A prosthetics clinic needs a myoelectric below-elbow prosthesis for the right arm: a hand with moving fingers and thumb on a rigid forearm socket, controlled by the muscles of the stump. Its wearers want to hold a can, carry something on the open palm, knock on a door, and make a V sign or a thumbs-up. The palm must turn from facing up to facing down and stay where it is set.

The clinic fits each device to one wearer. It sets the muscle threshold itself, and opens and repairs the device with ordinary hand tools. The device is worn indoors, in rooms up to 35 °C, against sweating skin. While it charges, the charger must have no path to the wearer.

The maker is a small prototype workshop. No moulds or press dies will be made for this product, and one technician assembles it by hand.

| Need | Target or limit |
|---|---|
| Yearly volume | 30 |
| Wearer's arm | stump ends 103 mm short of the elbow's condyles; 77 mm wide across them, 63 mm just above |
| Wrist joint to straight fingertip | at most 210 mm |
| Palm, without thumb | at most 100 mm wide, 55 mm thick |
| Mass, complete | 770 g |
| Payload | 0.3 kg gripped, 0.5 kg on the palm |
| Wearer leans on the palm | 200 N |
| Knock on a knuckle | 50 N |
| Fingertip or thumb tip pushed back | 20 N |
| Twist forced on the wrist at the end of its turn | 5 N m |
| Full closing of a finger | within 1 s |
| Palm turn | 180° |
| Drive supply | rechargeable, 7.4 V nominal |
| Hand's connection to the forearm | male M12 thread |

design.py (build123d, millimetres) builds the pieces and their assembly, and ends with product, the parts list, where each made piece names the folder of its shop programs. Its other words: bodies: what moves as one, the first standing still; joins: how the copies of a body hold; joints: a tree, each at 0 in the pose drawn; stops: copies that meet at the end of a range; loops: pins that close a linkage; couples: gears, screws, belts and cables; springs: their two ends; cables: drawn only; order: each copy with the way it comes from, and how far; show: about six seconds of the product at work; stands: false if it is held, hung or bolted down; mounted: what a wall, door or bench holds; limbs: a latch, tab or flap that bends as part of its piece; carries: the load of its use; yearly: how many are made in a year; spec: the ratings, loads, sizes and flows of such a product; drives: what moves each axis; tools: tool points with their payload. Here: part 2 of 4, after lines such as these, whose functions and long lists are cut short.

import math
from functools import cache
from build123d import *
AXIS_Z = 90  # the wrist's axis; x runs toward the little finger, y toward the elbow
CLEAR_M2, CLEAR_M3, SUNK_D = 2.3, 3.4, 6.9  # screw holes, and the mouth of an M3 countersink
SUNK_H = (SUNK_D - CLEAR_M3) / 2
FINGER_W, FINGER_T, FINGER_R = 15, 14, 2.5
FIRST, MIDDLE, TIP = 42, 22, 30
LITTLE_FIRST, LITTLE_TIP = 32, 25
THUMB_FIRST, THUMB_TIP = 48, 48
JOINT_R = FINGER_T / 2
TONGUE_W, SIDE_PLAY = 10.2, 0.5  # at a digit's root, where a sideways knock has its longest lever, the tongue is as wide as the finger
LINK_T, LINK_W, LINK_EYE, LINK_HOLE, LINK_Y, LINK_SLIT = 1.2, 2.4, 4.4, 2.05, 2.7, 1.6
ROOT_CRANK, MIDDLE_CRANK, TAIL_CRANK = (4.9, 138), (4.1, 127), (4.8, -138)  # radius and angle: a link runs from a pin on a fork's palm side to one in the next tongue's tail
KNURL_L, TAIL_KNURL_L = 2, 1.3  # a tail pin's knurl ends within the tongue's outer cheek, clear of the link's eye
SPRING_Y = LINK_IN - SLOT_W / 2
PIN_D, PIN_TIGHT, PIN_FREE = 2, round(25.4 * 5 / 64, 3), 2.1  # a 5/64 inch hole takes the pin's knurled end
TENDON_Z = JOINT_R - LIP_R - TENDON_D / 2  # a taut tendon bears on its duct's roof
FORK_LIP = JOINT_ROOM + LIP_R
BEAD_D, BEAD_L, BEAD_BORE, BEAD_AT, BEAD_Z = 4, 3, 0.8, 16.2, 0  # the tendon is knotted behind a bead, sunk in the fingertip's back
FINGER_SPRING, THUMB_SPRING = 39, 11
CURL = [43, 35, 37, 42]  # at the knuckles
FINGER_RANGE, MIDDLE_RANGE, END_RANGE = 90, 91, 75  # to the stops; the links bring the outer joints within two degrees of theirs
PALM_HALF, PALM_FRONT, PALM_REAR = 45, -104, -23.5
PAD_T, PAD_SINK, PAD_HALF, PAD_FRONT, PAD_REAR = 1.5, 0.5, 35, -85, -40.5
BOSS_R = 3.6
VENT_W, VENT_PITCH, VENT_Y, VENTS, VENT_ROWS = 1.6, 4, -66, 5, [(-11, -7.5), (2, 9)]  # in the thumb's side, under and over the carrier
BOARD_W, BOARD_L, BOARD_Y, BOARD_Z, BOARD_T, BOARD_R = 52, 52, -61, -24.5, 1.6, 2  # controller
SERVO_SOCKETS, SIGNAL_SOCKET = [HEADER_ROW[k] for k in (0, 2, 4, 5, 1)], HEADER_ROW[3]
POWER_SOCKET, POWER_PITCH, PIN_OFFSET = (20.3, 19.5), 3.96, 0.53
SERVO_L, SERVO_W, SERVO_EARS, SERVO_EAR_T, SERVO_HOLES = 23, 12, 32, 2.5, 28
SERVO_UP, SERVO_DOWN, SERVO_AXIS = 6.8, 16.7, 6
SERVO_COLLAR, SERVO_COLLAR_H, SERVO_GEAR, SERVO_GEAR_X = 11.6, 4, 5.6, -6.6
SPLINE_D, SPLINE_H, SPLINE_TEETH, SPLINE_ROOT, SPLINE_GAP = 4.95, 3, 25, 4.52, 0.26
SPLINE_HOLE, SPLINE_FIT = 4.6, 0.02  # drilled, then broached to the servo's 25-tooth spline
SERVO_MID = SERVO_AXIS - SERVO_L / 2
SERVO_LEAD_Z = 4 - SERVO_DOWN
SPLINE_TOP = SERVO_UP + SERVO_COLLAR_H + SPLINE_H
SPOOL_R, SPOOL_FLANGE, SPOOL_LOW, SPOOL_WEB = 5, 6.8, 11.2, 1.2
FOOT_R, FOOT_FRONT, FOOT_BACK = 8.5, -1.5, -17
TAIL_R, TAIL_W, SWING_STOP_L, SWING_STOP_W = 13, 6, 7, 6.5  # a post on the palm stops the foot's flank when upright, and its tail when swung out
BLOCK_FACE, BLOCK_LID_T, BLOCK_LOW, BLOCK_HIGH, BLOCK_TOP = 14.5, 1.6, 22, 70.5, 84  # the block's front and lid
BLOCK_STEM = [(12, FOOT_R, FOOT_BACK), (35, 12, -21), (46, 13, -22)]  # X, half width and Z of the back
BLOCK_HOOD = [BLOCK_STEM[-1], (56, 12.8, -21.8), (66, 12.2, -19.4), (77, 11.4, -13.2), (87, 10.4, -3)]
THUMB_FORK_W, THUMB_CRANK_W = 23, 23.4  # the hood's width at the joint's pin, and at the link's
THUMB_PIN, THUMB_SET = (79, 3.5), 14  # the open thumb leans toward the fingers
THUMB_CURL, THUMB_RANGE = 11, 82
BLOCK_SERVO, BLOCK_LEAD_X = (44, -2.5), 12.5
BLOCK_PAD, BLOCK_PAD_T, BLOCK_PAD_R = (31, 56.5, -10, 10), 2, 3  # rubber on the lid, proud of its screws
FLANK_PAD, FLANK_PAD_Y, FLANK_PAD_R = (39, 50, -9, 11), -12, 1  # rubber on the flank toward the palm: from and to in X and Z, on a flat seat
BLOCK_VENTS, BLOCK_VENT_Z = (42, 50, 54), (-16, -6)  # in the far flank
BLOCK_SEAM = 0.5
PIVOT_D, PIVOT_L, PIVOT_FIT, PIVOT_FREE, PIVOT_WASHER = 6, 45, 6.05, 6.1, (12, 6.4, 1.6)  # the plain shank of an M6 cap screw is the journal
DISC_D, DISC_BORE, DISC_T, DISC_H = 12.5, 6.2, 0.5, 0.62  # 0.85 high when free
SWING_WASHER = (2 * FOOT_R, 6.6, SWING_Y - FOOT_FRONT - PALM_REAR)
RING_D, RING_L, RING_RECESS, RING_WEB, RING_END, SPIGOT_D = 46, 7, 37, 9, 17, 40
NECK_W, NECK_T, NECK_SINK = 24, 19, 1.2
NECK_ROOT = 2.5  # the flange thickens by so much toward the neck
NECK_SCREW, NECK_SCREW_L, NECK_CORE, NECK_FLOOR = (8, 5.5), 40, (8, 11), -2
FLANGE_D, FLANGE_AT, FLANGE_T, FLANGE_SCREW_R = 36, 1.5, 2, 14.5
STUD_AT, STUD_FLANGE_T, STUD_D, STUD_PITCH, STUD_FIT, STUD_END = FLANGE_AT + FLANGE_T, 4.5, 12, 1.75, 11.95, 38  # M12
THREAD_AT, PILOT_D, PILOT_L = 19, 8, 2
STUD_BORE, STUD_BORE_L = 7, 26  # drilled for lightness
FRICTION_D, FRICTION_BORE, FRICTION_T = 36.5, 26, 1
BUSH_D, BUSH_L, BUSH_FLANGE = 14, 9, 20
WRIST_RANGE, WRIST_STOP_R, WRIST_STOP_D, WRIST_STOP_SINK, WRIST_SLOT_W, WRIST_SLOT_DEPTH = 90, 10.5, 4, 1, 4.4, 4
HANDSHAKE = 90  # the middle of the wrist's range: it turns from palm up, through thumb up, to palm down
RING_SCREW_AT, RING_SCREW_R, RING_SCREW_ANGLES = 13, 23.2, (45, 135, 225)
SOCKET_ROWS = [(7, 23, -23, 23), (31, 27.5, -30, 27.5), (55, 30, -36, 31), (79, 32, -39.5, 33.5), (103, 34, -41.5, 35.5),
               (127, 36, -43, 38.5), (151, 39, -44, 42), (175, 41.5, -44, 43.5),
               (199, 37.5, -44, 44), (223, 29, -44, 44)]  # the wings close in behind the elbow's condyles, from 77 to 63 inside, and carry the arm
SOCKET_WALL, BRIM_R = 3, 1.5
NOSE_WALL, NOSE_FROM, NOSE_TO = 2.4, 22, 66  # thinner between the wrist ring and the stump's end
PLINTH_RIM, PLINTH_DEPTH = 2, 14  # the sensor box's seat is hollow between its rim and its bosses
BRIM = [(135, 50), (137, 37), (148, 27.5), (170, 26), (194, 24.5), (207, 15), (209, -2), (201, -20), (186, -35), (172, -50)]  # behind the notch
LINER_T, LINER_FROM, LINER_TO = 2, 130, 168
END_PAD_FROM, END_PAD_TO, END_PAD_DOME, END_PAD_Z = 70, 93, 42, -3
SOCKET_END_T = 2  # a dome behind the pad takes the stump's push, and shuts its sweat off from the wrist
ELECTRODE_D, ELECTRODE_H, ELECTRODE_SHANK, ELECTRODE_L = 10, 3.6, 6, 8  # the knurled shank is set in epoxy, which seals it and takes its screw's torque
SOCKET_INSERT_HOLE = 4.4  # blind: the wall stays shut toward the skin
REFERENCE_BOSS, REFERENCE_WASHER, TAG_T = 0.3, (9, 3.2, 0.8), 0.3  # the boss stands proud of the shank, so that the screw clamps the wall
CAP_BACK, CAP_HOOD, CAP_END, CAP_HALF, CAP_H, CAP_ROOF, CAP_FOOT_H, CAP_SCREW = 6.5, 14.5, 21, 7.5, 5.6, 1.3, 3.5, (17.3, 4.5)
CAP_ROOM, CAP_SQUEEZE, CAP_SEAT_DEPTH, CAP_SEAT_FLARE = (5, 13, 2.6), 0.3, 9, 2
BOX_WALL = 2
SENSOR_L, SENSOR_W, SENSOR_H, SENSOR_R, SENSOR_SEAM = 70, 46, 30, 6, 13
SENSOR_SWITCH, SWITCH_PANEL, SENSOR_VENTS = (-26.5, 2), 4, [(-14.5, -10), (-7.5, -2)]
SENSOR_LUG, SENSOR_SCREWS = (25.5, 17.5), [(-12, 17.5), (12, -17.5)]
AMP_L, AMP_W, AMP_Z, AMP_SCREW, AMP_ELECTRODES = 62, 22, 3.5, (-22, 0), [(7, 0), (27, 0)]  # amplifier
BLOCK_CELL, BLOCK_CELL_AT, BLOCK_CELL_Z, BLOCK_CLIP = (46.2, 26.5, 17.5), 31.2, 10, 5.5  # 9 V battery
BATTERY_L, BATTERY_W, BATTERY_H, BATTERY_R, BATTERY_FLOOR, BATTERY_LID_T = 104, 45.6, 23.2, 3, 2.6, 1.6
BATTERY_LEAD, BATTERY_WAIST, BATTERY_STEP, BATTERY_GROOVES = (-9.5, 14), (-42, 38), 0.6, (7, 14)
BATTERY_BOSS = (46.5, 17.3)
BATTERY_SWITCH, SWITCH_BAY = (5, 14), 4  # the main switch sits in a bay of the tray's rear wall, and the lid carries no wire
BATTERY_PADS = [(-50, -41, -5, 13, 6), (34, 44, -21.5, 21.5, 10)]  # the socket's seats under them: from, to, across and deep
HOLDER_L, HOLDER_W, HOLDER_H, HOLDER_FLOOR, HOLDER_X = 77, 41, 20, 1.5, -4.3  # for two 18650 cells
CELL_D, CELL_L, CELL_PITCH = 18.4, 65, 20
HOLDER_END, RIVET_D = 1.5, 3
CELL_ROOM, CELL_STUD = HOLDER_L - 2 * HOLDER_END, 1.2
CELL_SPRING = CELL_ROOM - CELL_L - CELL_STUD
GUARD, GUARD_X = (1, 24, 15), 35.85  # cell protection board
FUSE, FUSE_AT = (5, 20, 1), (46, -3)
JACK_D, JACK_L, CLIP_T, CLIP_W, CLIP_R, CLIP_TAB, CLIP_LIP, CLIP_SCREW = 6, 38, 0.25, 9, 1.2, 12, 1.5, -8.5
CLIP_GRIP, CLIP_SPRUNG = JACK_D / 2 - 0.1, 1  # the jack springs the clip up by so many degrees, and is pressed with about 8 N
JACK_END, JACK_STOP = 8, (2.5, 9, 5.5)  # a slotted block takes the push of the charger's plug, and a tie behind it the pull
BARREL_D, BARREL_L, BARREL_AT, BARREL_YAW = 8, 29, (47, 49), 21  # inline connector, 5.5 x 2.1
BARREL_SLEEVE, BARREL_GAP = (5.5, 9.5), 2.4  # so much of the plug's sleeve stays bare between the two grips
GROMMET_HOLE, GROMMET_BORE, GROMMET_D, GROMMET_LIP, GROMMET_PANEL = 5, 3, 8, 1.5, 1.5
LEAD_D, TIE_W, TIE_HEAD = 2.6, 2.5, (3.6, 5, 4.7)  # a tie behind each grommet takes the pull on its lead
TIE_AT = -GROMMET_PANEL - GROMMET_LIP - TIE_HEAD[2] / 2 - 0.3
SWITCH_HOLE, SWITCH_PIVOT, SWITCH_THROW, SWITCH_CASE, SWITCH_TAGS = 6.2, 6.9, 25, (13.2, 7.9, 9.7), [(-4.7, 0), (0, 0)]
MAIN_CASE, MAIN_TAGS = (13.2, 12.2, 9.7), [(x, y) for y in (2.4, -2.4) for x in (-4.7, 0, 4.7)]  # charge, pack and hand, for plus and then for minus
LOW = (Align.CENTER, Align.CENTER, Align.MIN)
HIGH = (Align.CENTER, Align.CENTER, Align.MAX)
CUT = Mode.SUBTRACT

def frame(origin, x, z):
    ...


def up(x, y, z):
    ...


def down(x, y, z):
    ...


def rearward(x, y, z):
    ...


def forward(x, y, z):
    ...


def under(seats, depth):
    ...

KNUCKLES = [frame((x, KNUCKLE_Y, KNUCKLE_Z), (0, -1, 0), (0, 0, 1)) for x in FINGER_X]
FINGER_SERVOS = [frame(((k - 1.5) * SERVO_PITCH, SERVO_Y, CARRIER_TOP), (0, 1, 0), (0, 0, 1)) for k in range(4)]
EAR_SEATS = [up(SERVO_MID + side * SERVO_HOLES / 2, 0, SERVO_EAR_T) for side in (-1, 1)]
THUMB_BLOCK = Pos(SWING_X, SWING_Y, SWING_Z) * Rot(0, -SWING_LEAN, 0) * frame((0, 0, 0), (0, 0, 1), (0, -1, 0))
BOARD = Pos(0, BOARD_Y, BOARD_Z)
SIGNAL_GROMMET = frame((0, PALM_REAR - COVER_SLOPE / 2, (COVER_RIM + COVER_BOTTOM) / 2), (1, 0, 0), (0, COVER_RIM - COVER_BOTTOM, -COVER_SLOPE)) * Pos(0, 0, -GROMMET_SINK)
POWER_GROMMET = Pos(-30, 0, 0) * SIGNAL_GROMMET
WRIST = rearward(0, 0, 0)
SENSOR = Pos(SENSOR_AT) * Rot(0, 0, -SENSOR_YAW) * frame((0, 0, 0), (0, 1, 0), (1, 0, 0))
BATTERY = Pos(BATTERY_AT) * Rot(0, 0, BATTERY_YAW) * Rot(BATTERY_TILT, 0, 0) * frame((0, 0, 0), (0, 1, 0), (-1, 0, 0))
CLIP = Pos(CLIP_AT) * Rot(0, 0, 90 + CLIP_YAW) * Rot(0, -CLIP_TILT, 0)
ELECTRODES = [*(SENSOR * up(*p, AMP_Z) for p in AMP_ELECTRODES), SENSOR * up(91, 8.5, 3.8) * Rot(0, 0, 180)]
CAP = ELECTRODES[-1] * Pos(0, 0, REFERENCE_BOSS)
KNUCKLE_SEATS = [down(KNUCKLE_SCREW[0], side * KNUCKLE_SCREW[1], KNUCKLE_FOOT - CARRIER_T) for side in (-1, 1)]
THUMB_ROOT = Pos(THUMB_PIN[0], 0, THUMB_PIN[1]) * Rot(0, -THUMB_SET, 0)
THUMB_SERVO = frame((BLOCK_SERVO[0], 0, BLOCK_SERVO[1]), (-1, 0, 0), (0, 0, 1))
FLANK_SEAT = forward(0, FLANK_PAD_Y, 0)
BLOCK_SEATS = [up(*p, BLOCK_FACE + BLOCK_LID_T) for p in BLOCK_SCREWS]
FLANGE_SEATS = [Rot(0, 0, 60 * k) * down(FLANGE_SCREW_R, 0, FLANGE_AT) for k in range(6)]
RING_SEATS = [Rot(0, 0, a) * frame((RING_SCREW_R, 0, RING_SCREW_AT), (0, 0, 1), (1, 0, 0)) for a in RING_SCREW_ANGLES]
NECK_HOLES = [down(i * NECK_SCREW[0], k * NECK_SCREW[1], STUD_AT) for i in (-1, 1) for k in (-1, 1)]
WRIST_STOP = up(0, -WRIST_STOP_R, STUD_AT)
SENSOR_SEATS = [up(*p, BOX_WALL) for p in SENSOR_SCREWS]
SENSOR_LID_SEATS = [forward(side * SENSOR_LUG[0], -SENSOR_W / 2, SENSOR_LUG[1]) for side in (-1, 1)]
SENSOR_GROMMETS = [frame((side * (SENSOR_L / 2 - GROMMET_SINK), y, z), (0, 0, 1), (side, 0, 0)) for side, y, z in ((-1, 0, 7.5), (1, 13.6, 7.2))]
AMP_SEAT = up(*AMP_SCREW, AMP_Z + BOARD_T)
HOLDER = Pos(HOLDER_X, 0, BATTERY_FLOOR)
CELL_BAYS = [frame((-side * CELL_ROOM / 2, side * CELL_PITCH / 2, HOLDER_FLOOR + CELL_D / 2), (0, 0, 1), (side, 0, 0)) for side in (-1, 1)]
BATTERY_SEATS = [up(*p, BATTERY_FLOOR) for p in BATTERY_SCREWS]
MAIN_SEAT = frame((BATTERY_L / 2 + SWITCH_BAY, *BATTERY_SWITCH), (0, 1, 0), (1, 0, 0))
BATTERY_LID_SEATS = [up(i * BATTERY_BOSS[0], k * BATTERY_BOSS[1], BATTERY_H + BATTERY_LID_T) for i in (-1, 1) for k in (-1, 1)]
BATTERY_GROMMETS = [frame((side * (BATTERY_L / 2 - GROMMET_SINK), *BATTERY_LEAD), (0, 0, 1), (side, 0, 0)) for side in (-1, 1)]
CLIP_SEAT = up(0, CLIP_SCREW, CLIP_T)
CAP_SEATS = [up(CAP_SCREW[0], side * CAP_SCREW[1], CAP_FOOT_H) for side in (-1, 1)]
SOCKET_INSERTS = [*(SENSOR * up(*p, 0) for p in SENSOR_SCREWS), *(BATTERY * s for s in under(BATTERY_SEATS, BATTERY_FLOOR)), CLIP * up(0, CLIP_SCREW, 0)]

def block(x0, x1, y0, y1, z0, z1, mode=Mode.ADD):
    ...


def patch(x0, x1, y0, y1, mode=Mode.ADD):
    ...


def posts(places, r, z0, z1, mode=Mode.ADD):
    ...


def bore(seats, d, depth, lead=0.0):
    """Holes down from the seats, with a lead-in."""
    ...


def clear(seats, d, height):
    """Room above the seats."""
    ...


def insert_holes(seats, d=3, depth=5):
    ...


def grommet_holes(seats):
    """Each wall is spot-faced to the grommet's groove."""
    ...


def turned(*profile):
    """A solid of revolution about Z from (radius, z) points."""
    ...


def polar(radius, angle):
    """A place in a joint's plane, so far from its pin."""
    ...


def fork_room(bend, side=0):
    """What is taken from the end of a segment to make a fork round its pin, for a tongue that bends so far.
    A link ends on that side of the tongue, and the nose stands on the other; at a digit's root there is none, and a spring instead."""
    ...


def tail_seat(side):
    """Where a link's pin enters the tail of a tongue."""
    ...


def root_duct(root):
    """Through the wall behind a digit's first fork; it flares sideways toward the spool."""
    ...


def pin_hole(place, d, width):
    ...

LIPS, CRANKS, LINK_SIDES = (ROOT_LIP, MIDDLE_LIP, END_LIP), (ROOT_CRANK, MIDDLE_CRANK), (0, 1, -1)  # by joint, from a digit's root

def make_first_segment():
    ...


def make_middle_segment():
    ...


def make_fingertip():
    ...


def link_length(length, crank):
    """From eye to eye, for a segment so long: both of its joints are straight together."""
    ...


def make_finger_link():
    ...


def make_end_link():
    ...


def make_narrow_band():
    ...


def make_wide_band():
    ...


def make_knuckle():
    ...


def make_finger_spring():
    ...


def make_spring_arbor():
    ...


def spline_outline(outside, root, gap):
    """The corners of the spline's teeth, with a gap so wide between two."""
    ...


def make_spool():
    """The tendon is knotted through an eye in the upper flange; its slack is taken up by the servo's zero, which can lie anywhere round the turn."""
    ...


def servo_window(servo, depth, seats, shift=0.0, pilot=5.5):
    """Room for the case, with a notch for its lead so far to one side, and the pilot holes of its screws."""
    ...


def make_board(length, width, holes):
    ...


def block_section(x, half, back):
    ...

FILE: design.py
def thumb_block_skin():
    with BuildPart() as skin:
        loft([block_section(*row) for row in BLOCK_STEM], ruled=True)
        loft([block_section(*row) for row in BLOCK_HOOD])
        with BuildSketch(Plane.XZ):
            Polygon((BLOCK_TOP, 0), THUMB_PIN, (BLOCK_HIGH + 3.5, THUMB_PIN[1] + 3), (BLOCK_HIGH, BLOCK_FACE), (BLOCK_LOW, BLOCK_FACE),
                    (BLOCK_LOW, FOOT_FRONT), (0, FOOT_FRONT), (0, -30), (BLOCK_TOP, -30), align=None)
            with Locations(THUMB_PIN):
                Circle(JOINT_R)
        extrude(amount=20, both=True, mode=Mode.INTERSECT)
        with BuildSketch(Plane.XY.offset(FOOT_BACK)):
            patch(0, BLOCK_STEM[0][0], -FOOT_R, FOOT_R)
            Circle(FOOT_R)
        extrude(amount=FOOT_FRONT - FOOT_BACK)
        block(-TAIL_R, 0, -TAIL_W / 2, TAIL_W / 2, FOOT_FRONT - SWING_STOP_L, FOOT_FRONT)
    return skin.part


def flank_plan(plane, grow):
    with BuildSketch(plane) as plan:
        patch(*(edge + side * grow for edge, side in zip(FLANK_PAD, (-1, 1, -1, 1))))
        fillet(plan.vertices(), FLANK_PAD_R + grow)
    return plan.sketch


def make_thumb_block():
    with BuildPart() as body:
        add(thumb_block_skin())
        add(THUMB_ROOT * fork_room(THUMB_RANGE), mode=CUT)
        half = (FINGER_W + SIDE_PLAY) / 2
        block(THUMB_PIN[0] + 2, 90, -half, half, -30, 0, CUT)
        pin_hole(THUMB_ROOT, PIN_TIGHT, THUMB_FORK_W)
        pin_hole(THUMB_ROOT * polar(*ROOT_CRANK), PIN_TIGHT, THUMB_CRANK_W)
        with Locations(THUMB_SERVO * Pos(SERVO_MID, 0, 0)):
            Box(SERVO_EARS + 0.6, SERVO_W + 0.6, 20, align=LOW, mode=CUT)
        clear([THUMB_SERVO * up(0, 0, SPOOL_LOW - 1)], 2 * SPOOL_FLANGE + 1.2, 10)
        servo_window(THUMB_SERVO, SERVO_DOWN + 0.4, EAR_SEATS[:1])
        floor, servo_end = BLOCK_SERVO[1] + SERVO_LEAD_Z + 2, BLOCK_SERVO[0] - SERVO_AXIS
        block(servo_end - 6, servo_end, -4.2, 4.2, floor, floor - 5.4, CUT)  # the lead and its plug pass here
        block(BLOCK_LEAD_X - 2.2, servo_end - 6, -4.2, 4.2, floor, -30, CUT)
        block(BLOCK_LEAD_X - 2.2, BLOCK_LEAD_X + 2.2, -20, 0, floor, -30, CUT)  # it leaves near the swing axis
        root_duct(THUMB_ROOT)
        insert_holes(under(BLOCK_SEATS, BLOCK_LID_T), 2, 4.2)
        bore([up(0, 0, FOOT_FRONT), down(0, 0, FOOT_BACK)], PIVOT_FREE, FOOT_FRONT - FOOT_BACK, 0.4)
        for x in BLOCK_VENTS:
            block(x - VENT_W / 2, x + VENT_W / 2, 0, 20, *BLOCK_VENT_Z, CUT)
        extrude(flank_plan(Plane(FLANK_SEAT), 0.2), amount=PAD_T, mode=CUT)
        x, half, back = BLOCK_STEM[-1]
        with BuildSketch(Plane.YZ.offset(x)):  # the seam between stem and hood
            patch(-20, 20, -30, BLOCK_FACE)
            add(Plane.YZ.offset(x).to_local_coords(block_section(x, half - BLOCK_SEAM, back + BLOCK_SEAM)), mode=CUT)
        extrude(amount=BLOCK_SEAM, both=True, mode=CUT)
    return body.part


def make_thumb_block_lid():
    rows = [(x, half - 0.1) for x, half, _ in BLOCK_STEM + BLOCK_HOOD[1:]]
    with BuildPart() as lid:
        with BuildSketch(Plane.XY.offset(BLOCK_FACE)) as plan:
            Polygon(*((x, -half) for x, half in rows), *reversed(rows), align=None)
            patch(BLOCK_LOW, BLOCK_HIGH, -20, 20, Mode.INTERSECT)
            fillet(plan.vertices().group_by(Axis.X)[0] + plan.vertices().group_by(Axis.X)[-1], 1.5)
        extrude(amount=BLOCK_LID_T)
        chamfer(lid.faces().sort_by(Axis.Z)[-1].edges(), 0.5)
        bore(BLOCK_SEATS, CLEAR_M2, BLOCK_LID_T)
        with Locations(THUMB_SERVO * EAR_SEATS[1] * Pos(0.4, 0, 0)):  # holds the servo's ear over the lead's notch
            Box(3, SERVO_W - 2, BLOCK_FACE - BLOCK_SERVO[1] - SERVO_EAR_T, align=LOW)
    return lid.part


def make_thumb_pad():
    with BuildPart() as pad:
        with BuildSketch() as plan:
            patch(*BLOCK_PAD)
            fillet(plan.vertices(), BLOCK_PAD_R)
        extrude(amount=BLOCK_PAD_T)
    return pad.part


def make_flank_pad():
    with BuildPart() as pad:
        extrude(flank_plan(Plane.XY, 0), amount=PAD_T)
    return pad.part


def make_thumb_friction_washer():
    return make_washer(*SWING_WASHER)


# Wrist

def make_wrist_neck():
    with BuildPart() as neck:
        with BuildSketch(Plane.XY.offset(PALM_REAR - NECK_SINK)):
            RectangleRounded(NECK_W, NECK_T, 1.5)
        extrude(amount=FLANGE_AT - PALM_REAR + NECK_SINK)
        chamfer(neck.faces().sort_by(Axis.Z)[0].edges(), NECK_SINK)
        posts([(0, 0)], FLANGE_D / 2, FLANGE_AT, STUD_AT)
        with Locations(down(0, 0, FLANGE_AT)):
            Cone(FLANGE_D / 2, NECK_T / 2, NECK_ROOT, align=LOW)
        clear(FLANGE_SEATS, 4.6, NECK_ROOT)
        bore(FLANGE_SEATS, CLEAR_M2, FLANGE_T)
        bore([up(0, 0, STUD_AT)], PILOT_D + 0.2, PILOT_L + 0.4, 0.4)
        bore([WRIST_STOP], WRIST_STOP_D + 0.2, WRIST_STOP_SINK + 0.2)
        clear(NECK_HOLES, CLEAR_M3, NECK_SCREW_L)
        with BuildSketch(Plane.XY.offset(NECK_FLOOR)):
            RectangleRounded(*NECK_CORE, 2)
        extrude(amount=PALM_REAR - NECK_SINK - NECK_FLOOR, mode=CUT)
    return neck.part


STUD_SHOULDER, STUD_LEAD = STUD_AT + STUD_FLANGE_T, 1.3
STUD_PROFILE = [(0, STUD_AT - PILOT_L), (PILOT_D / 2 - 0.4, STUD_AT - PILOT_L), (PILOT_D / 2, STUD_AT - PILOT_L + 0.4), (PILOT_D / 2, STUD_AT),
                (FLANGE_D / 2, STUD_AT), (FLANGE_D / 2, STUD_SHOULDER), (STUD_FIT / 2, STUD_SHOULDER), (STUD_FIT / 2, THREAD_AT - 0.5),
                (STUD_D / 2, THREAD_AT), (STUD_D / 2, STUD_END - STUD_LEAD),
                (STUD_D / 2 - STUD_LEAD, STUD_END), (0, STUD_END)]


def make_wrist_stud():
    with BuildPart() as stud:
        add(turned(*STUD_PROFILE))
        bore([up(0, 0, STUD_END)], STUD_BORE, STUD_BORE_L)
        bore(under(FLANGE_SEATS, FLANGE_T), 2, STUD_FLANGE_T)
        bore(NECK_HOLES, 3, STUD_FLANGE_T)
        clear([WRIST_STOP], WRIST_STOP_D, STUD_FLANGE_T)
    return stud.part


RING_FIT, RING_EDGE = SPIGOT_D - 0.2, 1
RING_PROFILE = [(RING_RECESS / 2 + 0.5, 0), (RING_D / 2 - RING_EDGE, 0), (RING_D / 2, RING_EDGE), (RING_D / 2, RING_L), (RING_FIT / 2, RING_L),
                (RING_FIT / 2, RING_END - 0.8), (RING_FIT / 2 - 0.8, RING_END), (BUSH_D / 2 + 0.5, RING_END), (BUSH_D / 2, RING_END - 0.5),
                (BUSH_D / 2, RING_WEB), (RING_RECESS / 2, RING_WEB), (RING_RECESS / 2, 0.5)]
WRIST_SLOT_HALF = WRIST_RANGE - math.degrees((WRIST_SLOT_W - WRIST_STOP_D) / 2 / WRIST_STOP_R)
WRIST_SLOT_ENDS = [HANDSHAKE - 90 + side * WRIST_SLOT_HALF for side in (-1, 1)]  # from X; with the palm up the pin stands at -90
RING_TAP_DEPTH, RING_HOLE_DEPTH = 5.6, 6.3


def make_wrist_ring():
    with BuildPart() as ring:
        add(turned(*RING_PROFILE))
        with BuildSketch(Plane.XY.offset(RING_WEB)):  # the stop pin's slot keeps the leads from winding up
            SlotArc(Edge.make_circle(WRIST_STOP_R, start_angle=WRIST_SLOT_ENDS[0], end_angle=WRIST_SLOT_ENDS[1]), WRIST_SLOT_W)
        extrude(amount=WRIST_SLOT_DEPTH, mode=CUT)
        seats = under(RING_SEATS, RING_SCREW_R - RING_FIT / 2)
        bore(seats, 3, RING_TAP_DEPTH)
        bore(seats, 2.5, RING_HOLE_DEPTH)
    return ring.part


def make_washer(outside, inside, thickness):
    with BuildPart() as washer:
        Cylinder(outside / 2, thickness, align=LOW)
        Cylinder(inside / 2, thickness, align=LOW, mode=CUT)
    return washer.part


def make_friction_washer():
    return make_washer(FRICTION_D, FRICTION_BORE, FRICTION_T)


# Socket

@cache
def socket_skin(inset=0.0):
    """The forearm's shape, so far inside its skin."""
    with BuildPart() as skin:
        for y, half, low, high in SOCKET_ROWS:
            with BuildSketch(Plane((0, y, (low + high) / 2), x_dir=(0, 0, -1), z_dir=(0, 1, 0))):
                Ellipse((high - low) / 2 - inset + 0.01, half - inset)
        loft()
    return skin.part


def plinth(place, x0, x1, y0, y1, depth):
    """A flat seat on the socket, with a ramp toward the wrist."""
    with BuildSketch(Plane(place * forward(0, y1, 0))) as side:
        Polygon((x0 - depth, -depth), (x1, -depth), (x1, 0), (x0, 0), align=None)
    extrude(side.sketch, amount=y1 - y0)


def cap_plan(z, grow=0.0):
    with BuildSketch(Plane.XY.offset(z)) as plan:
        patch(-CAP_BACK - grow, CAP_END + grow, -CAP_HALF - grow, CAP_HALF + grow)
        fillet(plan.vertices().group_by(Axis.X)[0], CAP_BACK + grow)
        fillet(plan.vertices().group_by(Axis.X)[-1], 2.5 + grow)
    return plan.sketch


def cap_seat():
    with BuildPart() as seat:
        loft([cap_plan(0), cap_plan(-CAP_SEAT_DEPTH, CAP_SEAT_FLARE)], ruled=True)
    return seat.part


def make_terminal_cap():
    with BuildPart() as cap:
        extrude(cap_plan(0), amount=CAP_H)
        fillet(cap.faces().sort_by(Axis.Z)[-1].edges(), 1.5)
        block(CAP_HOOD, CAP_END, -CAP_HALF, CAP_HALF, CAP_FOOT_H, CAP_H, CUT)
        with BuildSketch():
            Circle(CAP_ROOM[0])
            patch(0, CAP_ROOM[1], -CAP_ROOM[2], CAP_ROOM[2])
        extrude(amount=CAP_H - CAP_ROOF, mode=CUT)
        block(0, CAP_END, -LEAD_D / 2 - 0.1, LEAD_D / 2 + 0.1, 0, LEAD_D - CAP_SQUEEZE, CUT)
        bore(CAP_SEATS, CLEAR_M2, CAP_FOOT_H)
    return cap.part


def sensor_plinth():
    x0, x1, half = 9 - SENSOR_L / 2, SENSOR_L / 2 - 2, SENSOR_W / 2 - 2
    with BuildPart() as seat:
        plinth(SENSOR, x0, x1, -half, half, PLINTH_DEPTH)
        with BuildSketch(Plane(SENSOR)):
            patch(x0 + PLINTH_RIM, x1 - PLINTH_RIM, PLINTH_RIM - half, half - PLINTH_RIM)
            with Locations(*SENSOR_SCREWS):
                Circle(BOSS_R + 1, mode=CUT)
            with Locations(*AMP_ELECTRODES):
                Circle(ELECTRODE_D / 2 + PLINTH_RIM, mode=CUT)
        extrude(amount=-PLINTH_DEPTH, mode=CUT)
    return seat.part


def make_socket():
    with BuildPart() as socket:
        add([socket_skin(), sensor_plinth()])
        for pad in BATTERY_PADS:
            plinth(BATTERY, *pad)
        plinth(CLIP, -CLIP_W / 2 - 2, JACK_END + JACK_STOP[0], -CLIP_TAB - 1.5, JACK_D / 2 + 2, 5)
        with Locations(CLIP * Pos(JACK_END + JACK_STOP[0] / 2, 0, 0)):
            Box(*JACK_STOP, align=LOW)
            with Locations((0, 0, (JACK_D - LEAD_D) / 2)):
                Box(JACK_STOP[0], LEAD_D + 0.2, JACK_D, align=LOW, mode=CUT)
        add(CAP * cap_seat())
        with BuildPart(mode=Mode.PRIVATE) as room:
            add(socket_skin(SOCKET_WALL))
            block(-50, 50, 0, RING_END + 0.3, -50, 50, CUT)
            with BuildSketch(Plane.XY.offset(END_PAD_Z)):
                with Locations((0, END_PAD_FROM + END_PAD_DOME)):
                    Circle(END_PAD_DOME + 0.1 + SOCKET_END_T)
                    Circle(END_PAD_DOME + 0.1, mode=CUT)
                patch(0, 50, 0, END_PAD_FROM + END_PAD_DOME, Mode.INTERSECT)
            revolve(axis=Axis((0, 0, END_PAD_Z), (0, 1, 0)), mode=CUT)
        with BuildPart(mode=Mode.PRIVATE) as nose:
            add(socket_skin(NOSE_WALL))
            block(-50, 50, NOSE_FROM, NOSE_TO, -50, 50, Mode.INTERSECT)
        add(room.part, mode=CUT)
        add(nose.part, mode=CUT)
        bore([forward(0, RING_L, 0)], SPIGOT_D, RING_END - RING_L + 0.5, 0.5)
        with BuildSketch(Plane.YZ):
            with BuildLine():
                Spline(*BRIM)
                Polyline(BRIM[-1], (230, BRIM[-1][1]), (230, BRIM[0][1]), BRIM[0])
            make_face()
        extrude(amount=60, both=True, mode=CUT)
        inside = min(socket.faces(), key=lambda face: face.distance_to((0, LINER_FROM, -30)))
        fillet(inside.edges().filter_by(lambda e: e.bounding_box().min.Y > LINER_FROM), BRIM_R)  # where the brim meets the skin
        ring_seats = [WRIST * seat for seat in RING_SEATS]
        clear(ring_seats, SUNK_D, 3)
        bore(ring_seats, CLEAR_M3, 5, SUNK_H)
        insert_holes(SOCKET_INSERTS, depth=SOCKET_INSERT_HOLE)
        insert_holes([CAP * seat for seat in under(CAP_SEATS, CAP_FOOT_H)], 2, 4)
        bore(under(ELECTRODES, -REFERENCE_BOSS), ELECTRODE_SHANK + 0.3, ELECTRODE_L + 1)
        bore(under(ELECTRODES, ELECTRODE_L), ELECTRODE_D + 0.6, 5)
    return socket.part


def liner_skin(inset):
    return socket_skin(SOCKET_WALL + 0.1 + inset)


def make_liner():
    """A soft cuff inside the brim; the electrodes lie bare in front of it and behind it."""
    with BuildPart() as liner:
        add(liner_skin(0))
        block(-50, 50, LINER_FROM, LINER_TO, -50, 50, Mode.INTERSECT)
        add(liner_skin(LINER_T), mode=CUT)
    return liner.part


def end_pad_skin(inset):
    radius, centre = END_PAD_DOME - inset, END_PAD_FROM + END_PAD_DOME
    with BuildPart() as skin:
        add(liner_skin(inset))
        with BuildSketch(Plane.XY.offset(END_PAD_Z)):
            with Locations((0, centre)):
                Circle(radius)
            patch(0, radius + 1, 0, END_PAD_TO + 5 * inset, Mode.INTERSECT)
        revolve(axis=Axis((0, 0, END_PAD_Z), (0, 1, 0)), mode=Mode.INTERSECT)
    return skin.part


def make_end_pad():
    """A cup that takes the end of the stump."""
    with BuildPart() as pad:
        add(end_pad_skin(0))
        add(end_pad_skin(LINER_T), mode=CUT)
    return pad.part


ELECTRODE_END = -ELECTRODE_L - ELECTRODE_H
ELECTRODE_PROFILE = [(0, 0), (ELECTRODE_SHANK / 2 - 0.3, 0), (ELECTRODE_SHANK / 2, -0.3), (ELECTRODE_SHANK / 2, -ELECTRODE_L),
                     (ELECTRODE_D / 2, -ELECTRODE_L), (ELECTRODE_D / 2, ELECTRODE_END), (0, ELECTRODE_END)]
ELECTRODE_ROUND, ELECTRODE_TAP, ELECTRODE_HOLE = 1.5, 6.5, 8


def make_electrode():
    with BuildPart() as electrode:
        add(turned(*ELECTRODE_PROFILE))
        fillet(electrode.edges().filter_by(GeomType.CIRCLE).sort_by(Axis.Z)[0], ELECTRODE_ROUND)
        bore([Pos()], 3, ELECTRODE_TAP)
        bore([Pos()], 2.5, ELECTRODE_HOLE)
    return electrode.part


def make_jack_clip():
    """Parks the charging jack on top of the socket."""
    r = CLIP_GRIP
    with BuildPart() as clip:
        with BuildSketch(Plane.YZ):
            with Locations((0, r)):
                Circle(r + CLIP_T)
                Circle(r, mode=CUT)
            patch(-r - 1, r + 1, -1, r, CUT)
            patch(r, r + CLIP_T, r - CLIP_LIP, r)
            patch(-r - CLIP_T, -r, CLIP_R + CLIP_T, r)
            corner = (-r - CLIP_T - CLIP_R, CLIP_R + CLIP_T)
            with BuildSketch(mode=Mode.PRIVATE) as bend:
                with Locations(corner):
                    Circle(CLIP_R + CLIP_T)
                    Circle(CLIP_R, mode=CUT)
                patch(corner[0], 0, 0, corner[1], Mode.INTERSECT)
            add(bend.sketch)
            patch(-CLIP_TAB, corner[0], 0, CLIP_T)
        extrude(amount=CLIP_W / 2, both=True)
        bore([CLIP_SEAT], CLEAR_M3, CLIP_T)
    return clip.part


# Boxes

def box_plan(length, width, radius, z, inset=0.0):
    with BuildSketch(Plane.XY.offset(z)) as plan:
        RectangleRounded(length - 2 * inset, width - 2 * inset, radius - inset)
    return plan.sketch


def places(seats):
    return [(s.position.X, s.position.Y) for s in seats]


def switch_seat(x, y, top):
    """A boss under the lid, with two fences that keep the switch from turning."""
    half, wide, seat = SWITCH_CASE[0] / 2 + 0.2, SWITCH_CASE[1] / 2, top - SWITCH_PANEL
    block(x - wide, x + wide, y - half - 1.4, y + half + 1.4, seat - 1.2, top - 1)
    block(x - wide, x + wide, y - half, y + half, seat - 1.2, seat, CUT)
    bore([up(x, y, top)], SWITCH_HOLE, SWITCH_PANEL)


def make_sensor_box():
    plan = (SENSOR_L, SENSOR_W, SENSOR_R)
    with BuildPart() as box:
        extrude(box_plan(*plan, 0), amount=SENSOR_SEAM)
        chamfer(box.faces().sort_by(Axis.Z)[0].edges() + box.faces().sort_by(Axis.Z)[-1].edges(), 0.5)
        extrude(box_plan(*plan, SENSOR_SEAM, 1.1), amount=1.4)  # a lip locates the lid
        extrude(box_plan(*plan, BOX_WALL, BOX_WALL), amount=SENSOR_H, mode=CUT)
        for x, y in places(SENSOR_LID_SEATS):  # lugs for the lid's screws
            block(x - 3.5, x + 3.5, y + BOX_WALL, -BLOCK_CELL[1] / 2 - 0.25, BOX_WALL, SENSOR_LUG[1] + 4)
        for side in (-1, 1):  # ledges and fences of the 9 V battery
            for x in (-5, 20):
                block(x - 2, x + 2, side * (AMP_W / 2 + 0.4), side * (SENSOR_W / 2 - 1), BOX_WALL, BLOCK_CELL_Z)
                block(x - 2, x + 2, side * (BLOCK_CELL[1] / 2 + 0.25), side * (SENSOR_W / 2 - 1), BLOCK_CELL_Z, SENSOR_SEAM)
        posts([AMP_SCREW], 3.2, BOX_WALL, AMP_Z)
        insert_holes(under([AMP_SEAT], BOARD_T), 2, AMP_Z)
        insert_holes(under(SENSOR_LID_SEATS, BOX_WALL))
        bore(SENSOR_SEATS, CLEAR_M3, BOX_WALL)
        bore([up(*p, BOX_WALL) for p in AMP_ELECTRODES], ELECTRODE_SHANK + 0.3, BOX_WALL)
        grommet_holes(SENSOR_GROMMETS)
    return box.part

def make_sensor_box_lid():
    plan, inner = (SENSOR_L, SENSOR_W, SENSOR_R), SENSOR_H - BOX_WALL
    with BuildPart() as lid:
        extrude(box_plan(*plan, SENSOR_SEAM), amount=SENSOR_H - SENSOR_SEAM)
        fillet(lid.faces().sort_by(Axis.Z)[-1].edges(), 1.8)
        extrude(box_plan(*plan, SENSOR_SEAM, BOX_WALL), amount=inner - SENSOR_SEAM, mode=CUT)
        extrude(box_plan(*plan, SENSOR_SEAM, 0.9), amount=1.6, mode=CUT)
        for side in (-1, 1):  # two grooves along each long wall
            for z in (SENSOR_SEAM + 3.5, SENSOR_SEAM + 6.5):
                block(-20, 20, side * (SENSOR_W / 2 - 0.5), side * SENSOR_W, z, z + 1, CUT)
        nose = BLOCK_CELL_AT - BLOCK_CELL[0] - BLOCK_CLIP - 0.3
        block(nose - 1.4, nose, -8, 8, inner - 8, inner)  # keeps the battery off the switch
        bore(SENSOR_LID_SEATS, CLEAR_M3, BOX_WALL)
        bore([up(*p, SENSOR_H) for p in SENSOR_VENTS], 2, BOX_WALL)
        switch_seat(*SENSOR_SWITCH, SENSOR_H)
    return lid.part


def make_amplifier_board():
    return make_board(AMP_L, AMP_W, [(*AMP_SCREW, 2.2), *((*p, 3.2) for p in AMP_ELECTRODES)])


def battery_plan(z, inset=0.0):
    """The tray's outline with the switch's bay, whose flanks keep the switch from turning."""
    half = MAIN_CASE[0] / 2 + 0.2 + BOX_WALL - inset
    with BuildSketch(Plane.XY.offset(z)) as plan:
        RectangleRounded(BATTERY_L - 2 * inset, BATTERY_W - 2 * inset, BATTERY_R - inset)
        patch(0, BATTERY_L / 2 + SWITCH_BAY - inset, BATTERY_SWITCH[0] - half, BATTERY_SWITCH[0] + half)
        if not inset:
            fillet(plan.vertices().group_by(Axis.X)[-1], BOX_WALL)
    return plan.sketch


def make_battery_box():
    with BuildPart() as box:
        extrude(battery_plan(0), amount=BATTERY_H)
        chamfer(box.faces().sort_by(Axis.Z)[0].edges(), 0.5)
        extrude(battery_plan(BATTERY_FLOOR, BOX_WALL), amount=BATTERY_H, mode=CUT)
        for side in (-1, 1):  # the long walls step in between two end blocks
            block(*BATTERY_WAIST, side * (BATTERY_W / 2 - BATTERY_STEP), side * BATTERY_W, 0, BATTERY_H, CUT)
            for z in BATTERY_GROOVES:
                block(*BATTERY_WAIST, side * (BATTERY_W / 2 - BATTERY_STEP - 0.25), side * BATTERY_W, z, z + 1, CUT)
        for x, y in places(BATTERY_LID_SEATS):
            block(x - math.copysign(3.5, x), x + math.copysign(3.6, x), y - math.copysign(3.5, y), y + math.copysign(3.6, y), BATTERY_FLOOR, BATTERY_H)
        insert_holes(under(BATTERY_LID_SEATS, BATTERY_LID_T), depth=5.5)
        block(GUARD_X - 1.6, GUARD_X + 1.8, -GUARD[1] / 2 - 2, GUARD[1] / 2 + 2, BATTERY_FLOOR, BATTERY_FLOOR + 3)
        with Locations((GUARD_X, 0, BATTERY_FLOOR)):
            Box(GUARD[0] + 0.2, GUARD[1] + 0.3, 3, align=LOW, mode=CUT)
        bore(BATTERY_SEATS, CLEAR_M3, BATTERY_FLOOR)
        bore([MAIN_SEAT], SWITCH_HOLE, BOX_WALL)
        grommet_holes(BATTERY_GROMMETS)
    return box.part


def make_battery_box_lid():
    with BuildPart() as lid:
        extrude(battery_plan(BATTERY_H), amount=BATTERY_LID_T)
        chamfer(lid.faces().sort_by(Axis.Z)[-1].edges(), 0.5)
        for side in (-1, 1):
            block(*BATTERY_WAIST, side * (BATTERY_W / 2 - BATTERY_STEP), side * BATTERY_W, 0, 30, CUT)
        bore(BATTERY_LID_SEATS, CLEAR_M3, BATTERY_LID_T)
        end, half = BOX_WALL + 0.2 - BATTERY_L / 2, BATTERY_BOSS[1] - 3.7
        block(end, end + 1.4, -half, half, BATTERY_H - 1.6, BATTERY_H)  # locates the lid
    return lid.part


# Bought pieces

HEADS = {2: (4, 1.6), 3: (5.6, 2.4)}
TAPPING_HEADS = {2: (3.8, 1.66), 2.9: (5.5, 2.4)}


@cache
def make_pan_screw(d, length, tapping=False):
    across, high = (TAPPING_HEADS if tapping else HEADS)[d]
    point = [(0.1 * d, -length), (d / 2, 0.8 * d - length)] if tapping else [(0.38 * d, -length), (d / 2, 0.12 * d - length)]
    with BuildPart() as screw:
        add(turned((0, -length), *point, (d / 2, 0), (across / 2, 0), (across / 2, high), (0, high)))
        fillet(screw.edges().filter_by(GeomType.CIRCLE).sort_by(Axis.Z)[-1], 0.55 * high)
        with Locations((0, 0, high)):
            Box(0.5 * across, 0.12 * across, 0.55 * high, align=HIGH, mode=CUT)
            Box(0.12 * across, 0.5 * across, 0.55 * high, align=HIGH, mode=CUT)
    return screw.part


@cache
def make_countersunk_screw(length):
    with BuildPart() as screw:
        add(turned((0, -length), (1.2, -length), (1.5, 0.3 - length), (1.5, -1.86), (3.36, 0), (0, 0)))
        with BuildSketch():
            RegularPolygon(1, 6, major_radius=False)
        extrude(amount=-1.3, mode=CUT)
    return screw.part


@cache
def make_insert(d, length):
    return turned((d / 2, 0), (d / 2, -length), (d / 2 + 0.5, -length), (d / 2 + 0.5, 0))


@cache
def make_dowel(d, length):
    return turned((0, 0), (0.4 * d, 0), (d / 2, 0.1 * d), (d / 2, length - 0.1 * d), (0.4 * d, length), (0, length))


@cache
def make_knurled_pin(d, length, knurl=KNURL_L):
    with BuildPart() as pin:
        add(make_dowel(d, length))
        with Locations((0, 0, length)):
            with PolarLocations(d / 2, 10):
                Box(0.1 * d, 0.08 * d, knurl, align=HIGH, mode=CUT)
    return pin.part


def make_nut(d, flats, height, collar=0):
    with BuildPart() as nut:
        with BuildSketch():
            RegularPolygon(flats / 2, 6, major_radius=False)
        extrude(amount=height)
        edge = 0.06 * flats
        add(turned((0, 0), (flats / 2, 0), (0.6 * flats, edge), (0.6 * flats, height - edge), (flats / 2, height), (0, height)), mode=Mode.INTERSECT)
        if collar:
            add(turned((0, height), (0.47 * flats, height), (0.4 * flats, height + collar), (0, height + collar)))
        Cylinder(d / 2, height + collar, align=LOW, mode=CUT)
    return nut.part


def make_cap_screw(d, length, across, key):
    with BuildPart() as screw:
        add(turned((0, -length), (0.4 * d, -length), (d / 2, 0.1 * d - length), (d / 2, 0), (across / 2, 0), (across / 2, 0.9 * d), (0.45 * across, d), (0, d)))
        with BuildSketch(Plane.XY.offset(d)):
            RegularPolygon(key / 2, 6, major_radius=False)
        extrude(amount=-0.55 * d, mode=CUT)
    return screw.part


def make_disc_spring():
    return turned((DISC_D / 2, 0), (DISC_D / 2, DISC_T), (DISC_BORE / 2, DISC_H), (DISC_BORE / 2, DISC_H - DISC_T))


def make_bead():
    r, eye = BEAD_D / 2, BEAD_BORE / 2
    return turned((eye, 0), (r - 0.3, 0), (r, 0.3), (r, BEAD_L - 0.3), (r - 0.3, BEAD_L), (eye, BEAD_L))


def make_bush():
    r = STUD_D / 2
    return turned((r, 1), (r, 1 - BUSH_L), (BUSH_D / 2 - 0.45, 1 - BUSH_L), (BUSH_D / 2, 1.8 - BUSH_L), (BUSH_D / 2, 0), (BUSH_FLANGE / 2, 0), (BUSH_FLANGE / 2, 1))


def make_servo_case():
    with BuildPart() as case:
        block(SERVO_AXIS - SERVO_L, SERVO_AXIS, -SERVO_W / 2, SERVO_W / 2, -SERVO_DOWN, SERVO_UP)
        fillet(case.edges().filter_by(Axis.Z), 0.6)
        with BuildSketch():
            with Locations((SERVO_MID, 0)):
                RectangleRounded(SERVO_EARS, SERVO_W, 1)
        extrude(amount=SERVO_EAR_T)
        bore(EAR_SEATS, 2.1, SERVO_EAR_T)
        posts([(0, 0)], SERVO_COLLAR / 2, SERVO_UP, SERVO_UP + SERVO_COLLAR_H)
        posts([(SERVO_GEAR_X, 0)], SERVO_GEAR / 2, SERVO_UP, SERVO_UP + SERVO_COLLAR_H)
        bore([up(0, 0, SERVO_UP + SERVO_COLLAR_H)], SPLINE_D + 0.1, 2)
        with Locations((SERVO_AXIS, 0, SERVO_LEAD_Z)):
            Box(3, 3.9, 1.7, mode=CUT)
    return case.part


def make_servo_output():
    with BuildPart() as output:
        posts([(0, 0)], SPLINE_D / 2, SPLINE_TOP - SPLINE_H - 2, SPOOL_LOW)
        with BuildSketch(Plane.XY.offset(SPOOL_LOW)):
            Polygon(*spline_outline(SPLINE_D - SPLINE_FIT, SPLINE_ROOT, SPLINE_GAP), align=None)
        extrude(amount=SPLINE_TOP - SPOOL_LOW)
        bore([up(0, 0, SPLINE_TOP)], 2, SPLINE_H + 1)
    return output.part


def make_header(length, width, height):
    """A shrouded board socket, with a slot for its plug's key."""
    with BuildPart() as header:
        Box(width, length, height, align=LOW)
        block(0.8 - width / 2, width / 2 - 0.8, 0.9 - length / 2, length / 2 - 0.9, 2, height, CUT)
        block(0, width, -0.8, 0.8, 3, height, CUT)
    return header.part


def make_plug(length, width, height, mated):
    with BuildPart() as plug:
        block(0.85 - width / 2, width / 2 - 0.85, 0.95 - length / 2, length / 2 - 0.95, 2, mated)
        block(0, width / 2, -0.7, 0.7, 3.2, height)
    return plug.part


def make_switch_body(case, tags):
    with BuildPart() as body:
        Box(*case, align=HIGH)
        Cylinder(3, 9, align=LOW)
        with Locations(*[(x, y, -case[2]) for x, y in tags]):
            Box(0.8, 2, 4.2, align=HIGH)
        clear([up(0, 0, SWITCH_PIVOT - 2.2)], 4.4, 9)
    return body.part


def make_switch_lever():
    with BuildPart() as lever:
        with Locations(Location((0, 0, SWITCH_PIVOT), (0, -SWITCH_THROW / 2, 0))):
            Sphere(2.16)
            Cone(1, 1.5, 11, align=LOW)
            with Locations((0, 0, 11)):
                Sphere(1.52)
    return lever.part


def make_holder():
    with BuildPart() as tray:
        Box(HOLDER_L, HOLDER_W, HOLDER_H, align=LOW)
        fillet(tray.edges().filter_by(Axis.Z), 1)
        block(-CELL_ROOM / 2, CELL_ROOM / 2, 1.1 - HOLDER_W / 2, HOLDER_W / 2 - 1.1, HOLDER_FLOOR, HOLDER_H, CUT)
        block(-HOLDER_L / 2, HOLDER_L / 2, -0.6, 0.6, HOLDER_FLOOR, HOLDER_H - 5)
        block(-HOLDER_L / 4, HOLDER_L / 4, -HOLDER_W, HOLDER_W, HOLDER_H / 2, HOLDER_H, CUT)  # room for fingers
        block(-HOLDER_L, HOLDER_L, -3, 3, HOLDER_H - 5, HOLDER_H, CUT)
        bore([end for bay in CELL_BAYS for end in (bay, bay * down(0, 0, CELL_ROOM))], RIVET_D, HOLDER_END)
    return tray.part


def make_contacts():
    """Plates that are riveted to the holder's end walls: a conical spring presses each cell onto a stud."""
    head, stem = -HOLDER_END - 0.3, RIVET_D / 2
    plate = [(0, head), (stem + 0.8, head), (stem + 0.8, -HOLDER_END), (stem, -HOLDER_END), (stem, 0), (6, 0), (6, 0.4)]
    spring = turned(*plate, (5.5, 0.4), (3, CELL_SPRING + 0.2), (2.3, CELL_SPRING + 0.2), (4.8, 0.4), (0, 0.4))
    stud = turned(*plate, (3, 0.4), (3, CELL_STUD), (0, CELL_STUD))
    with BuildPart() as contacts:
        for bay in CELL_BAYS:
            add([bay * spring, bay * down(0, 0, CELL_ROOM) * stud])
    return contacts.part


def make_cell():
    r = CELL_D / 2
    return turned((0, 0), (r - 0.4, 0), (r, 0.5), (r, CELL_L - 1.7), (r - 0.4, CELL_L - 1.2), (3.3, CELL_L - 1.2), (3.3, CELL_L), (0, CELL_L))


def make_guard():
    with BuildPart() as guard:
        Box(*GUARD, align=LOW)
        for y in (-7, 0, 7):
            block(0, GUARD[0] / 2 + 1.1, y - 2.5, y + 2.5, 5, 9)
    return guard.part


def make_block_cell():
    with BuildPart() as cell:
        block(-BLOCK_CELL[0], 0, -BLOCK_CELL[1] / 2, BLOCK_CELL[1] / 2, 0, BLOCK_CELL[2])
        fillet(cell.edges().filter_by(Axis.X), 1.5)
        with Locations(*[frame((-BLOCK_CELL[0], y, BLOCK_CELL[2] / 2), (0, 0, 1), (-1, 0, 0)) for y in (-6.35, 6.35)]):
            Cylinder(2.9, 2.3, align=LOW)
    return cell.part


def make_block_clip():
    with BuildPart() as clip:
        with BuildSketch(Plane((-BLOCK_CELL[0], 0, BLOCK_CELL[2] / 2), x_dir=(0, 1, 0), z_dir=(-1, 0, 0))):
            RectangleRounded(26, 13, 4)
        extrude(amount=BLOCK_CLIP)
        bore([frame((-BLOCK_CELL[0], y, BLOCK_CELL[2] / 2), (0, 0, 1), (1, 0, 0)) for y in (-6.35, 6.35)], 5.8, 2.5)
    return clip.part


def make_grommet():
    r, inside, groove, lip, back = GROMMET_D / 2, GROMMET_BORE / 2, GROMMET_HOLE / 2, GROMMET_LIP, -GROMMET_PANEL
    return turned((inside, lip), (inside, back - lip), (r - 0.6, back - lip), (r, back - 0.6), (r, back), (groove, back), (groove, 0), (r, 0), (r, 0.6), (r - 0.6, lip))


def make_tie():
    r = LEAD_D / 2
    with BuildPart() as tie:
        Cylinder(r + 1, TIE_W)
        with Locations((r + TIE_HEAD[0] / 2, r + 0.5, 0)):
            Box(*TIE_HEAD)
        Cylinder(r, TIE_W, mode=CUT)
    return tie.part


def make_fuse():
    with BuildPart() as fuse:
        Box(*FUSE, align=LOW)
        for side in (-1, 1):  # its nickel tabs
            block(-FUSE[0], FUSE[0], side * (FUSE[1] / 2 - 4), side * FUSE[1], 0.4, FUSE[2], CUT)
    return fuse.part


def barrel_grip():
    r, face = BARREL_D / 2, -BARREL_GAP / 2
    return [(BARREL_SLEEVE[0] / 2, face), (r - 0.4, face), (r, face - 0.5), (r, -18), (2.9, -19), (2.6, -25), (2.9, -25.5), (2.9, -26.5), (2.1, -27), (2, -BARREL_L), (0, -BARREL_L)]


def make_barrel_plug():
    tip = BARREL_SLEEVE[1] - BARREL_GAP / 2
    return turned((0, tip), (BARREL_SLEEVE[0] / 2, tip), *barrel_grip())


def make_barrel_jack():
    floor = BARREL_GAP / 2 - BARREL_SLEEVE[1]
    return turned((0, floor), (BARREL_SLEEVE[0] / 2, floor), *barrel_grip())


def make_charge_jack():
    r = JACK_D / 2
    return turned((0, 8), (1.8, 8), (1.8, 0), (r - 0.4, 0), (r, 0.4), (r, 6), (r - 0.4, 6.5), (r, 7), (r, JACK_L - 3), (2, JACK_L), (0, JACK_L))


def make_tag():
    with BuildPart() as tag:
        with BuildSketch():
            Circle(2.75)
            with Locations((5.25, 0)):
                SlotCenterToCenter(10.5, 3)
            Circle(1.6, mode=CUT)
            with Locations((10.5, 0)):
                Circle(0.7, mode=CUT)
        extrude(amount=TAG_T)
    return tag.part



HAND = Pos(0, 0, AXIS_Z)


def chain(root, lengths, angles):
    """The frames of a digit's forks, and those of the segments that turn in them."""
    forks, segments = [], []
    for length, angle in zip(lengths, angles):
        forks.append(root)
        segments.append(root * Rot(0, -angle, 0))
        root = segments[-1] * Pos(length, 0, 0)
    return forks, segments


def followed(angle, length, crank):
    """How far a link bends the joint at a segment's end, when the one at its root bends so far."""
    reach, (tail, straight) = polar(crank[0], crank[1] - angle).position - Vector(length, 0, 0), TAIL_CRANK
    spread = math.acos((tail ** 2 + reach.length ** 2 - link_length(length, crank) ** 2) / (2 * tail * reach.length))
    return math.degrees(math.atan2(reach.Z, reach.X) + spread) - 360 - straight


def bends(lengths, angle):
    """All joints of a digit, from the one at its root."""
    angles = [angle]
    for length, crank in zip(lengths[:-1], CRANKS):
        angles.append(followed(angles[-1], length, crank))
    return angles


def link_at(digit, joint):
    """The link that begins at that joint: X runs from eye to eye, and Z along the pins."""
    side = Pos(0, LINK_SIDES[joint + 1] * LINK_Y - LINK_T / 2, 0)
    start, end = FORKS[digit][joint] * side * polar(*CRANKS[joint]), SEGMENTS[digit][joint + 1] * side * polar(*TAIL_CRANK)
    return frame(start.position, end.position - start.position, (start * Pos(0, 1, 0)).position - start.position)


LENGTHS = [(FIRST, MIDDLE, TIP)] * 3 + [(LITTLE_FIRST, MIDDLE, LITTLE_TIP), (THUMB_FIRST, THUMB_TIP)]
ANGLES = list(map(bends, LENGTHS, [*CURL, THUMB_CURL]))
BLOCK = HAND * THUMB_BLOCK
FORKS, SEGMENTS = zip(*map(chain, [*(HAND * k for k in KNUCKLES), BLOCK * THUMB_ROOT], LENGTHS, ANGLES))
LINK_PLACES = [[link_at(k, j) for j in range(len(lengths) - 1)] for k, lengths in enumerate(LENGTHS)]
SERVOS = [*(HAND * s for s in FINGER_SERVOS), BLOCK * THUMB_SERVO]
SERVO_SEATS = [*(s * p for s in SERVOS[:4] for p in EAR_SEATS), SERVOS[4] * EAR_SEATS[0]]
BEADS = [s[-1] * down(BEAD_AT, 0, BEAD_Z) for s in SEGMENTS]
SOCKETS = [HAND * BOARD * up(*p, BOARD_T) for p in (*SERVO_SOCKETS, POWER_SOCKET, SIGNAL_SOCKET)]
SERVO_HEADER, POWER_HEADER, SIGNAL_HEADER = (10, 5.8, 7), (7.9, 8.5, 10.9), (7.5, 5.8, 7)
RING, SENSOR_BOX, BATTERY_BOX = HAND * WRIST, HAND * SENSOR, HAND * BATTERY
SWITCH_FACES = [BATTERY_BOX * MAIN_SEAT, SENSOR_BOX * up(*SENSOR_SWITCH, SENSOR_H) * Rot(0, 0, 90)]
SWITCHES = [face * Pos(0, 0, -panel) for face, panel in zip(SWITCH_FACES, (BOX_WALL, SWITCH_PANEL))]
BARREL = Pos(*BARREL_AT, BARREL_D / 2) * Rot(0, 0, -BARREL_YAW) * forward(0, 0, 0)
CHARGE_JACK = HAND * CLIP * frame((JACK_END - JACK_L, 0, JACK_D / 2), (0, 0, 1), (1, 0, 0))
GROMMETS = [HAND * POWER_GROMMET, HAND * SIGNAL_GROMMET, *(SENSOR_BOX * g for g in SENSOR_GROMMETS), *(BATTERY_BOX * g for g in BATTERY_GROMMETS)]
TIES = [g * Pos(0, 0, TIE_AT) * Rot(0, 0, turn) for g, turn in zip(GROMMETS, (180, 180, -90, -90, 90, 0))]
JACK_TIE = CHARGE_JACK * Pos(0, 0, JACK_L + JACK_STOP[0] + TIE_HEAD[2] / 2 + 0.1)
REFERENCE_TAG = HAND * CAP * Pos(0, 0, REFERENCE_WASHER[2])
WASHER_AT, WASHER_T, WAVE_GAP = RING_END + 1, 2.5, 0.7


def pin_at(fork, length):
    return fork * rearward(0, -length / 2, 0)


def spring_at(digit):
    return FORKS[digit][0] * Pos(0, SPRING_Y, 0) * Rot(0, (SPRING_BENDS[digit] - ANGLES[digit][0]) / 2, 0)


def tendon_pull(angle, lip):
    """How much tendon a joint gives up when it bends so far."""
    span = (Rot(0, -angle, 0) * Pos(lip, 0, JOINT_R)).position - Vector(-FORK_LIP, 0, JOINT_R)
    return FORK_LIP + lip - span.length - (JOINT_R - TENDON_Z) * math.radians(angle)


def tendon_travel(lengths, angle):
    return sum(map(tendon_pull, bends(lengths, angle), LIPS))


# A finger takes 30 mm of tendon, 348 of its servo's 360 degrees; the thumb takes 20 mm. A servo pulls 29 N steadily, and 50 N at its set limit.
# The links sum the tendon's arms over all joints: 10 mm in a straight finger and 19 mm at 45 degrees, against levers of 125 and 115 mm to the pad.
# Less the spring, 29 N give 2.2 N at a straight finger's pad, 4.7 N at 45 degrees and 6.7 N at 60; 50 N give 3.9, 8.2 and 11 N. Friction on the lips takes about a tenth.
ROOT_RANGES, SPRING_BENDS = [FINGER_RANGE] * 4 + [THUMB_RANGE], [FINGER_SPRING] * 4 + [THUMB_SPRING]
RANGES = list(map(bends, LENGTHS, ROOT_RANGES))
GEARS = [round(math.degrees(tendon_travel(lengths, closed) / SPOOL_R) / closed, 2) for lengths, closed in zip(LENGTHS, ROOT_RANGES)]
WINDS = [-1, -1, 1, 1, 1]  # the way in which each spool winds its tendon in
WRAPS = [40 + gear * angles[0] for gear, angles in zip(GEARS, ANGLES)]
SPOOLS = [servo * Rot(0, 0, way * (wrap - 90)) for servo, way, wrap in zip(SERVOS, WINDS, WRAPS)]

if __name__ == "__main__":
    first, middle, fingertip, knuckle, spool, bead = make_first_segment(), make_middle_segment(), make_fingertip(), make_knuckle(), make_spool(), make_bead()
    narrow_band, wide_band = make_narrow_band(), make_wide_band()
    finger_spring, finger_link, end_link = make_finger_spring(), make_finger_link(), make_end_link()
    servo_case, servo_output, electrode, grommet, cell = make_servo_case(), make_servo_output(), make_electrode(), make_grommet(), make_cell()
    servo_header, servo_plug = make_header(*SERVO_HEADER), make_plug(*SERVO_HEADER, 9.8)
    switch_lever, switch_nut = make_switch_lever(), make_nut(6, 8, 2)
    insert, small_insert, tie, arbor = make_insert(3, 4), make_insert(2, 3), make_tie(), make_spring_arbor()
    hand = lambda seats: [HAND * seat for seat in seats]
    knuckle_seats = [HAND * k * seat for k in KNUCKLES for seat in KNUCKLE_SEATS]
    tail_seats = [s * tail_seat(side) for segments in SEGMENTS for s, side in zip(segments, LINK_SIDES) if side]
    block_cell_at = SENSOR_BOX * Pos(BLOCK_CELL_AT, 0, BLOCK_CELL_Z)

    assembly = Compound(children=[
        HAND * make_socket(),  # Socket-1
        HAND * make_liner(),  # Liner-1
        HAND * make_end_pad(),  # End pad-1
        *[p * electrode for p in hand(ELECTRODES)],  # Electrode
        HAND * CAP * make_washer(*REFERENCE_WASHER),  # Electrode washer-1
        REFERENCE_TAG * make_tag(),  # Solder tag-1
        HAND * CAP * make_terminal_cap(),  # Terminal cap-1
        HAND * CLIP * make_jack_clip(),  # Jack clip-1
        CHARGE_JACK * make_charge_jack(),  # Charging jack-1
        SENSOR_BOX * make_sensor_box(),  # Sensor box-1
        SENSOR_BOX * make_sensor_box_lid(),  # Sensor box lid-1
        SENSOR_BOX * Pos(0, 0, AMP_Z) * make_amplifier_board(),  # Amplifier board-1
        block_cell_at * make_block_cell(),  # Amplifier battery-1
        block_cell_at * make_block_clip(),  # Battery clip-1
        BATTERY_BOX * make_battery_box(),  # Battery box-1
        BATTERY_BOX * make_battery_box_lid(),  # Battery box lid-1
        BATTERY_BOX * HOLDER * make_holder(),  # Cell holder-1
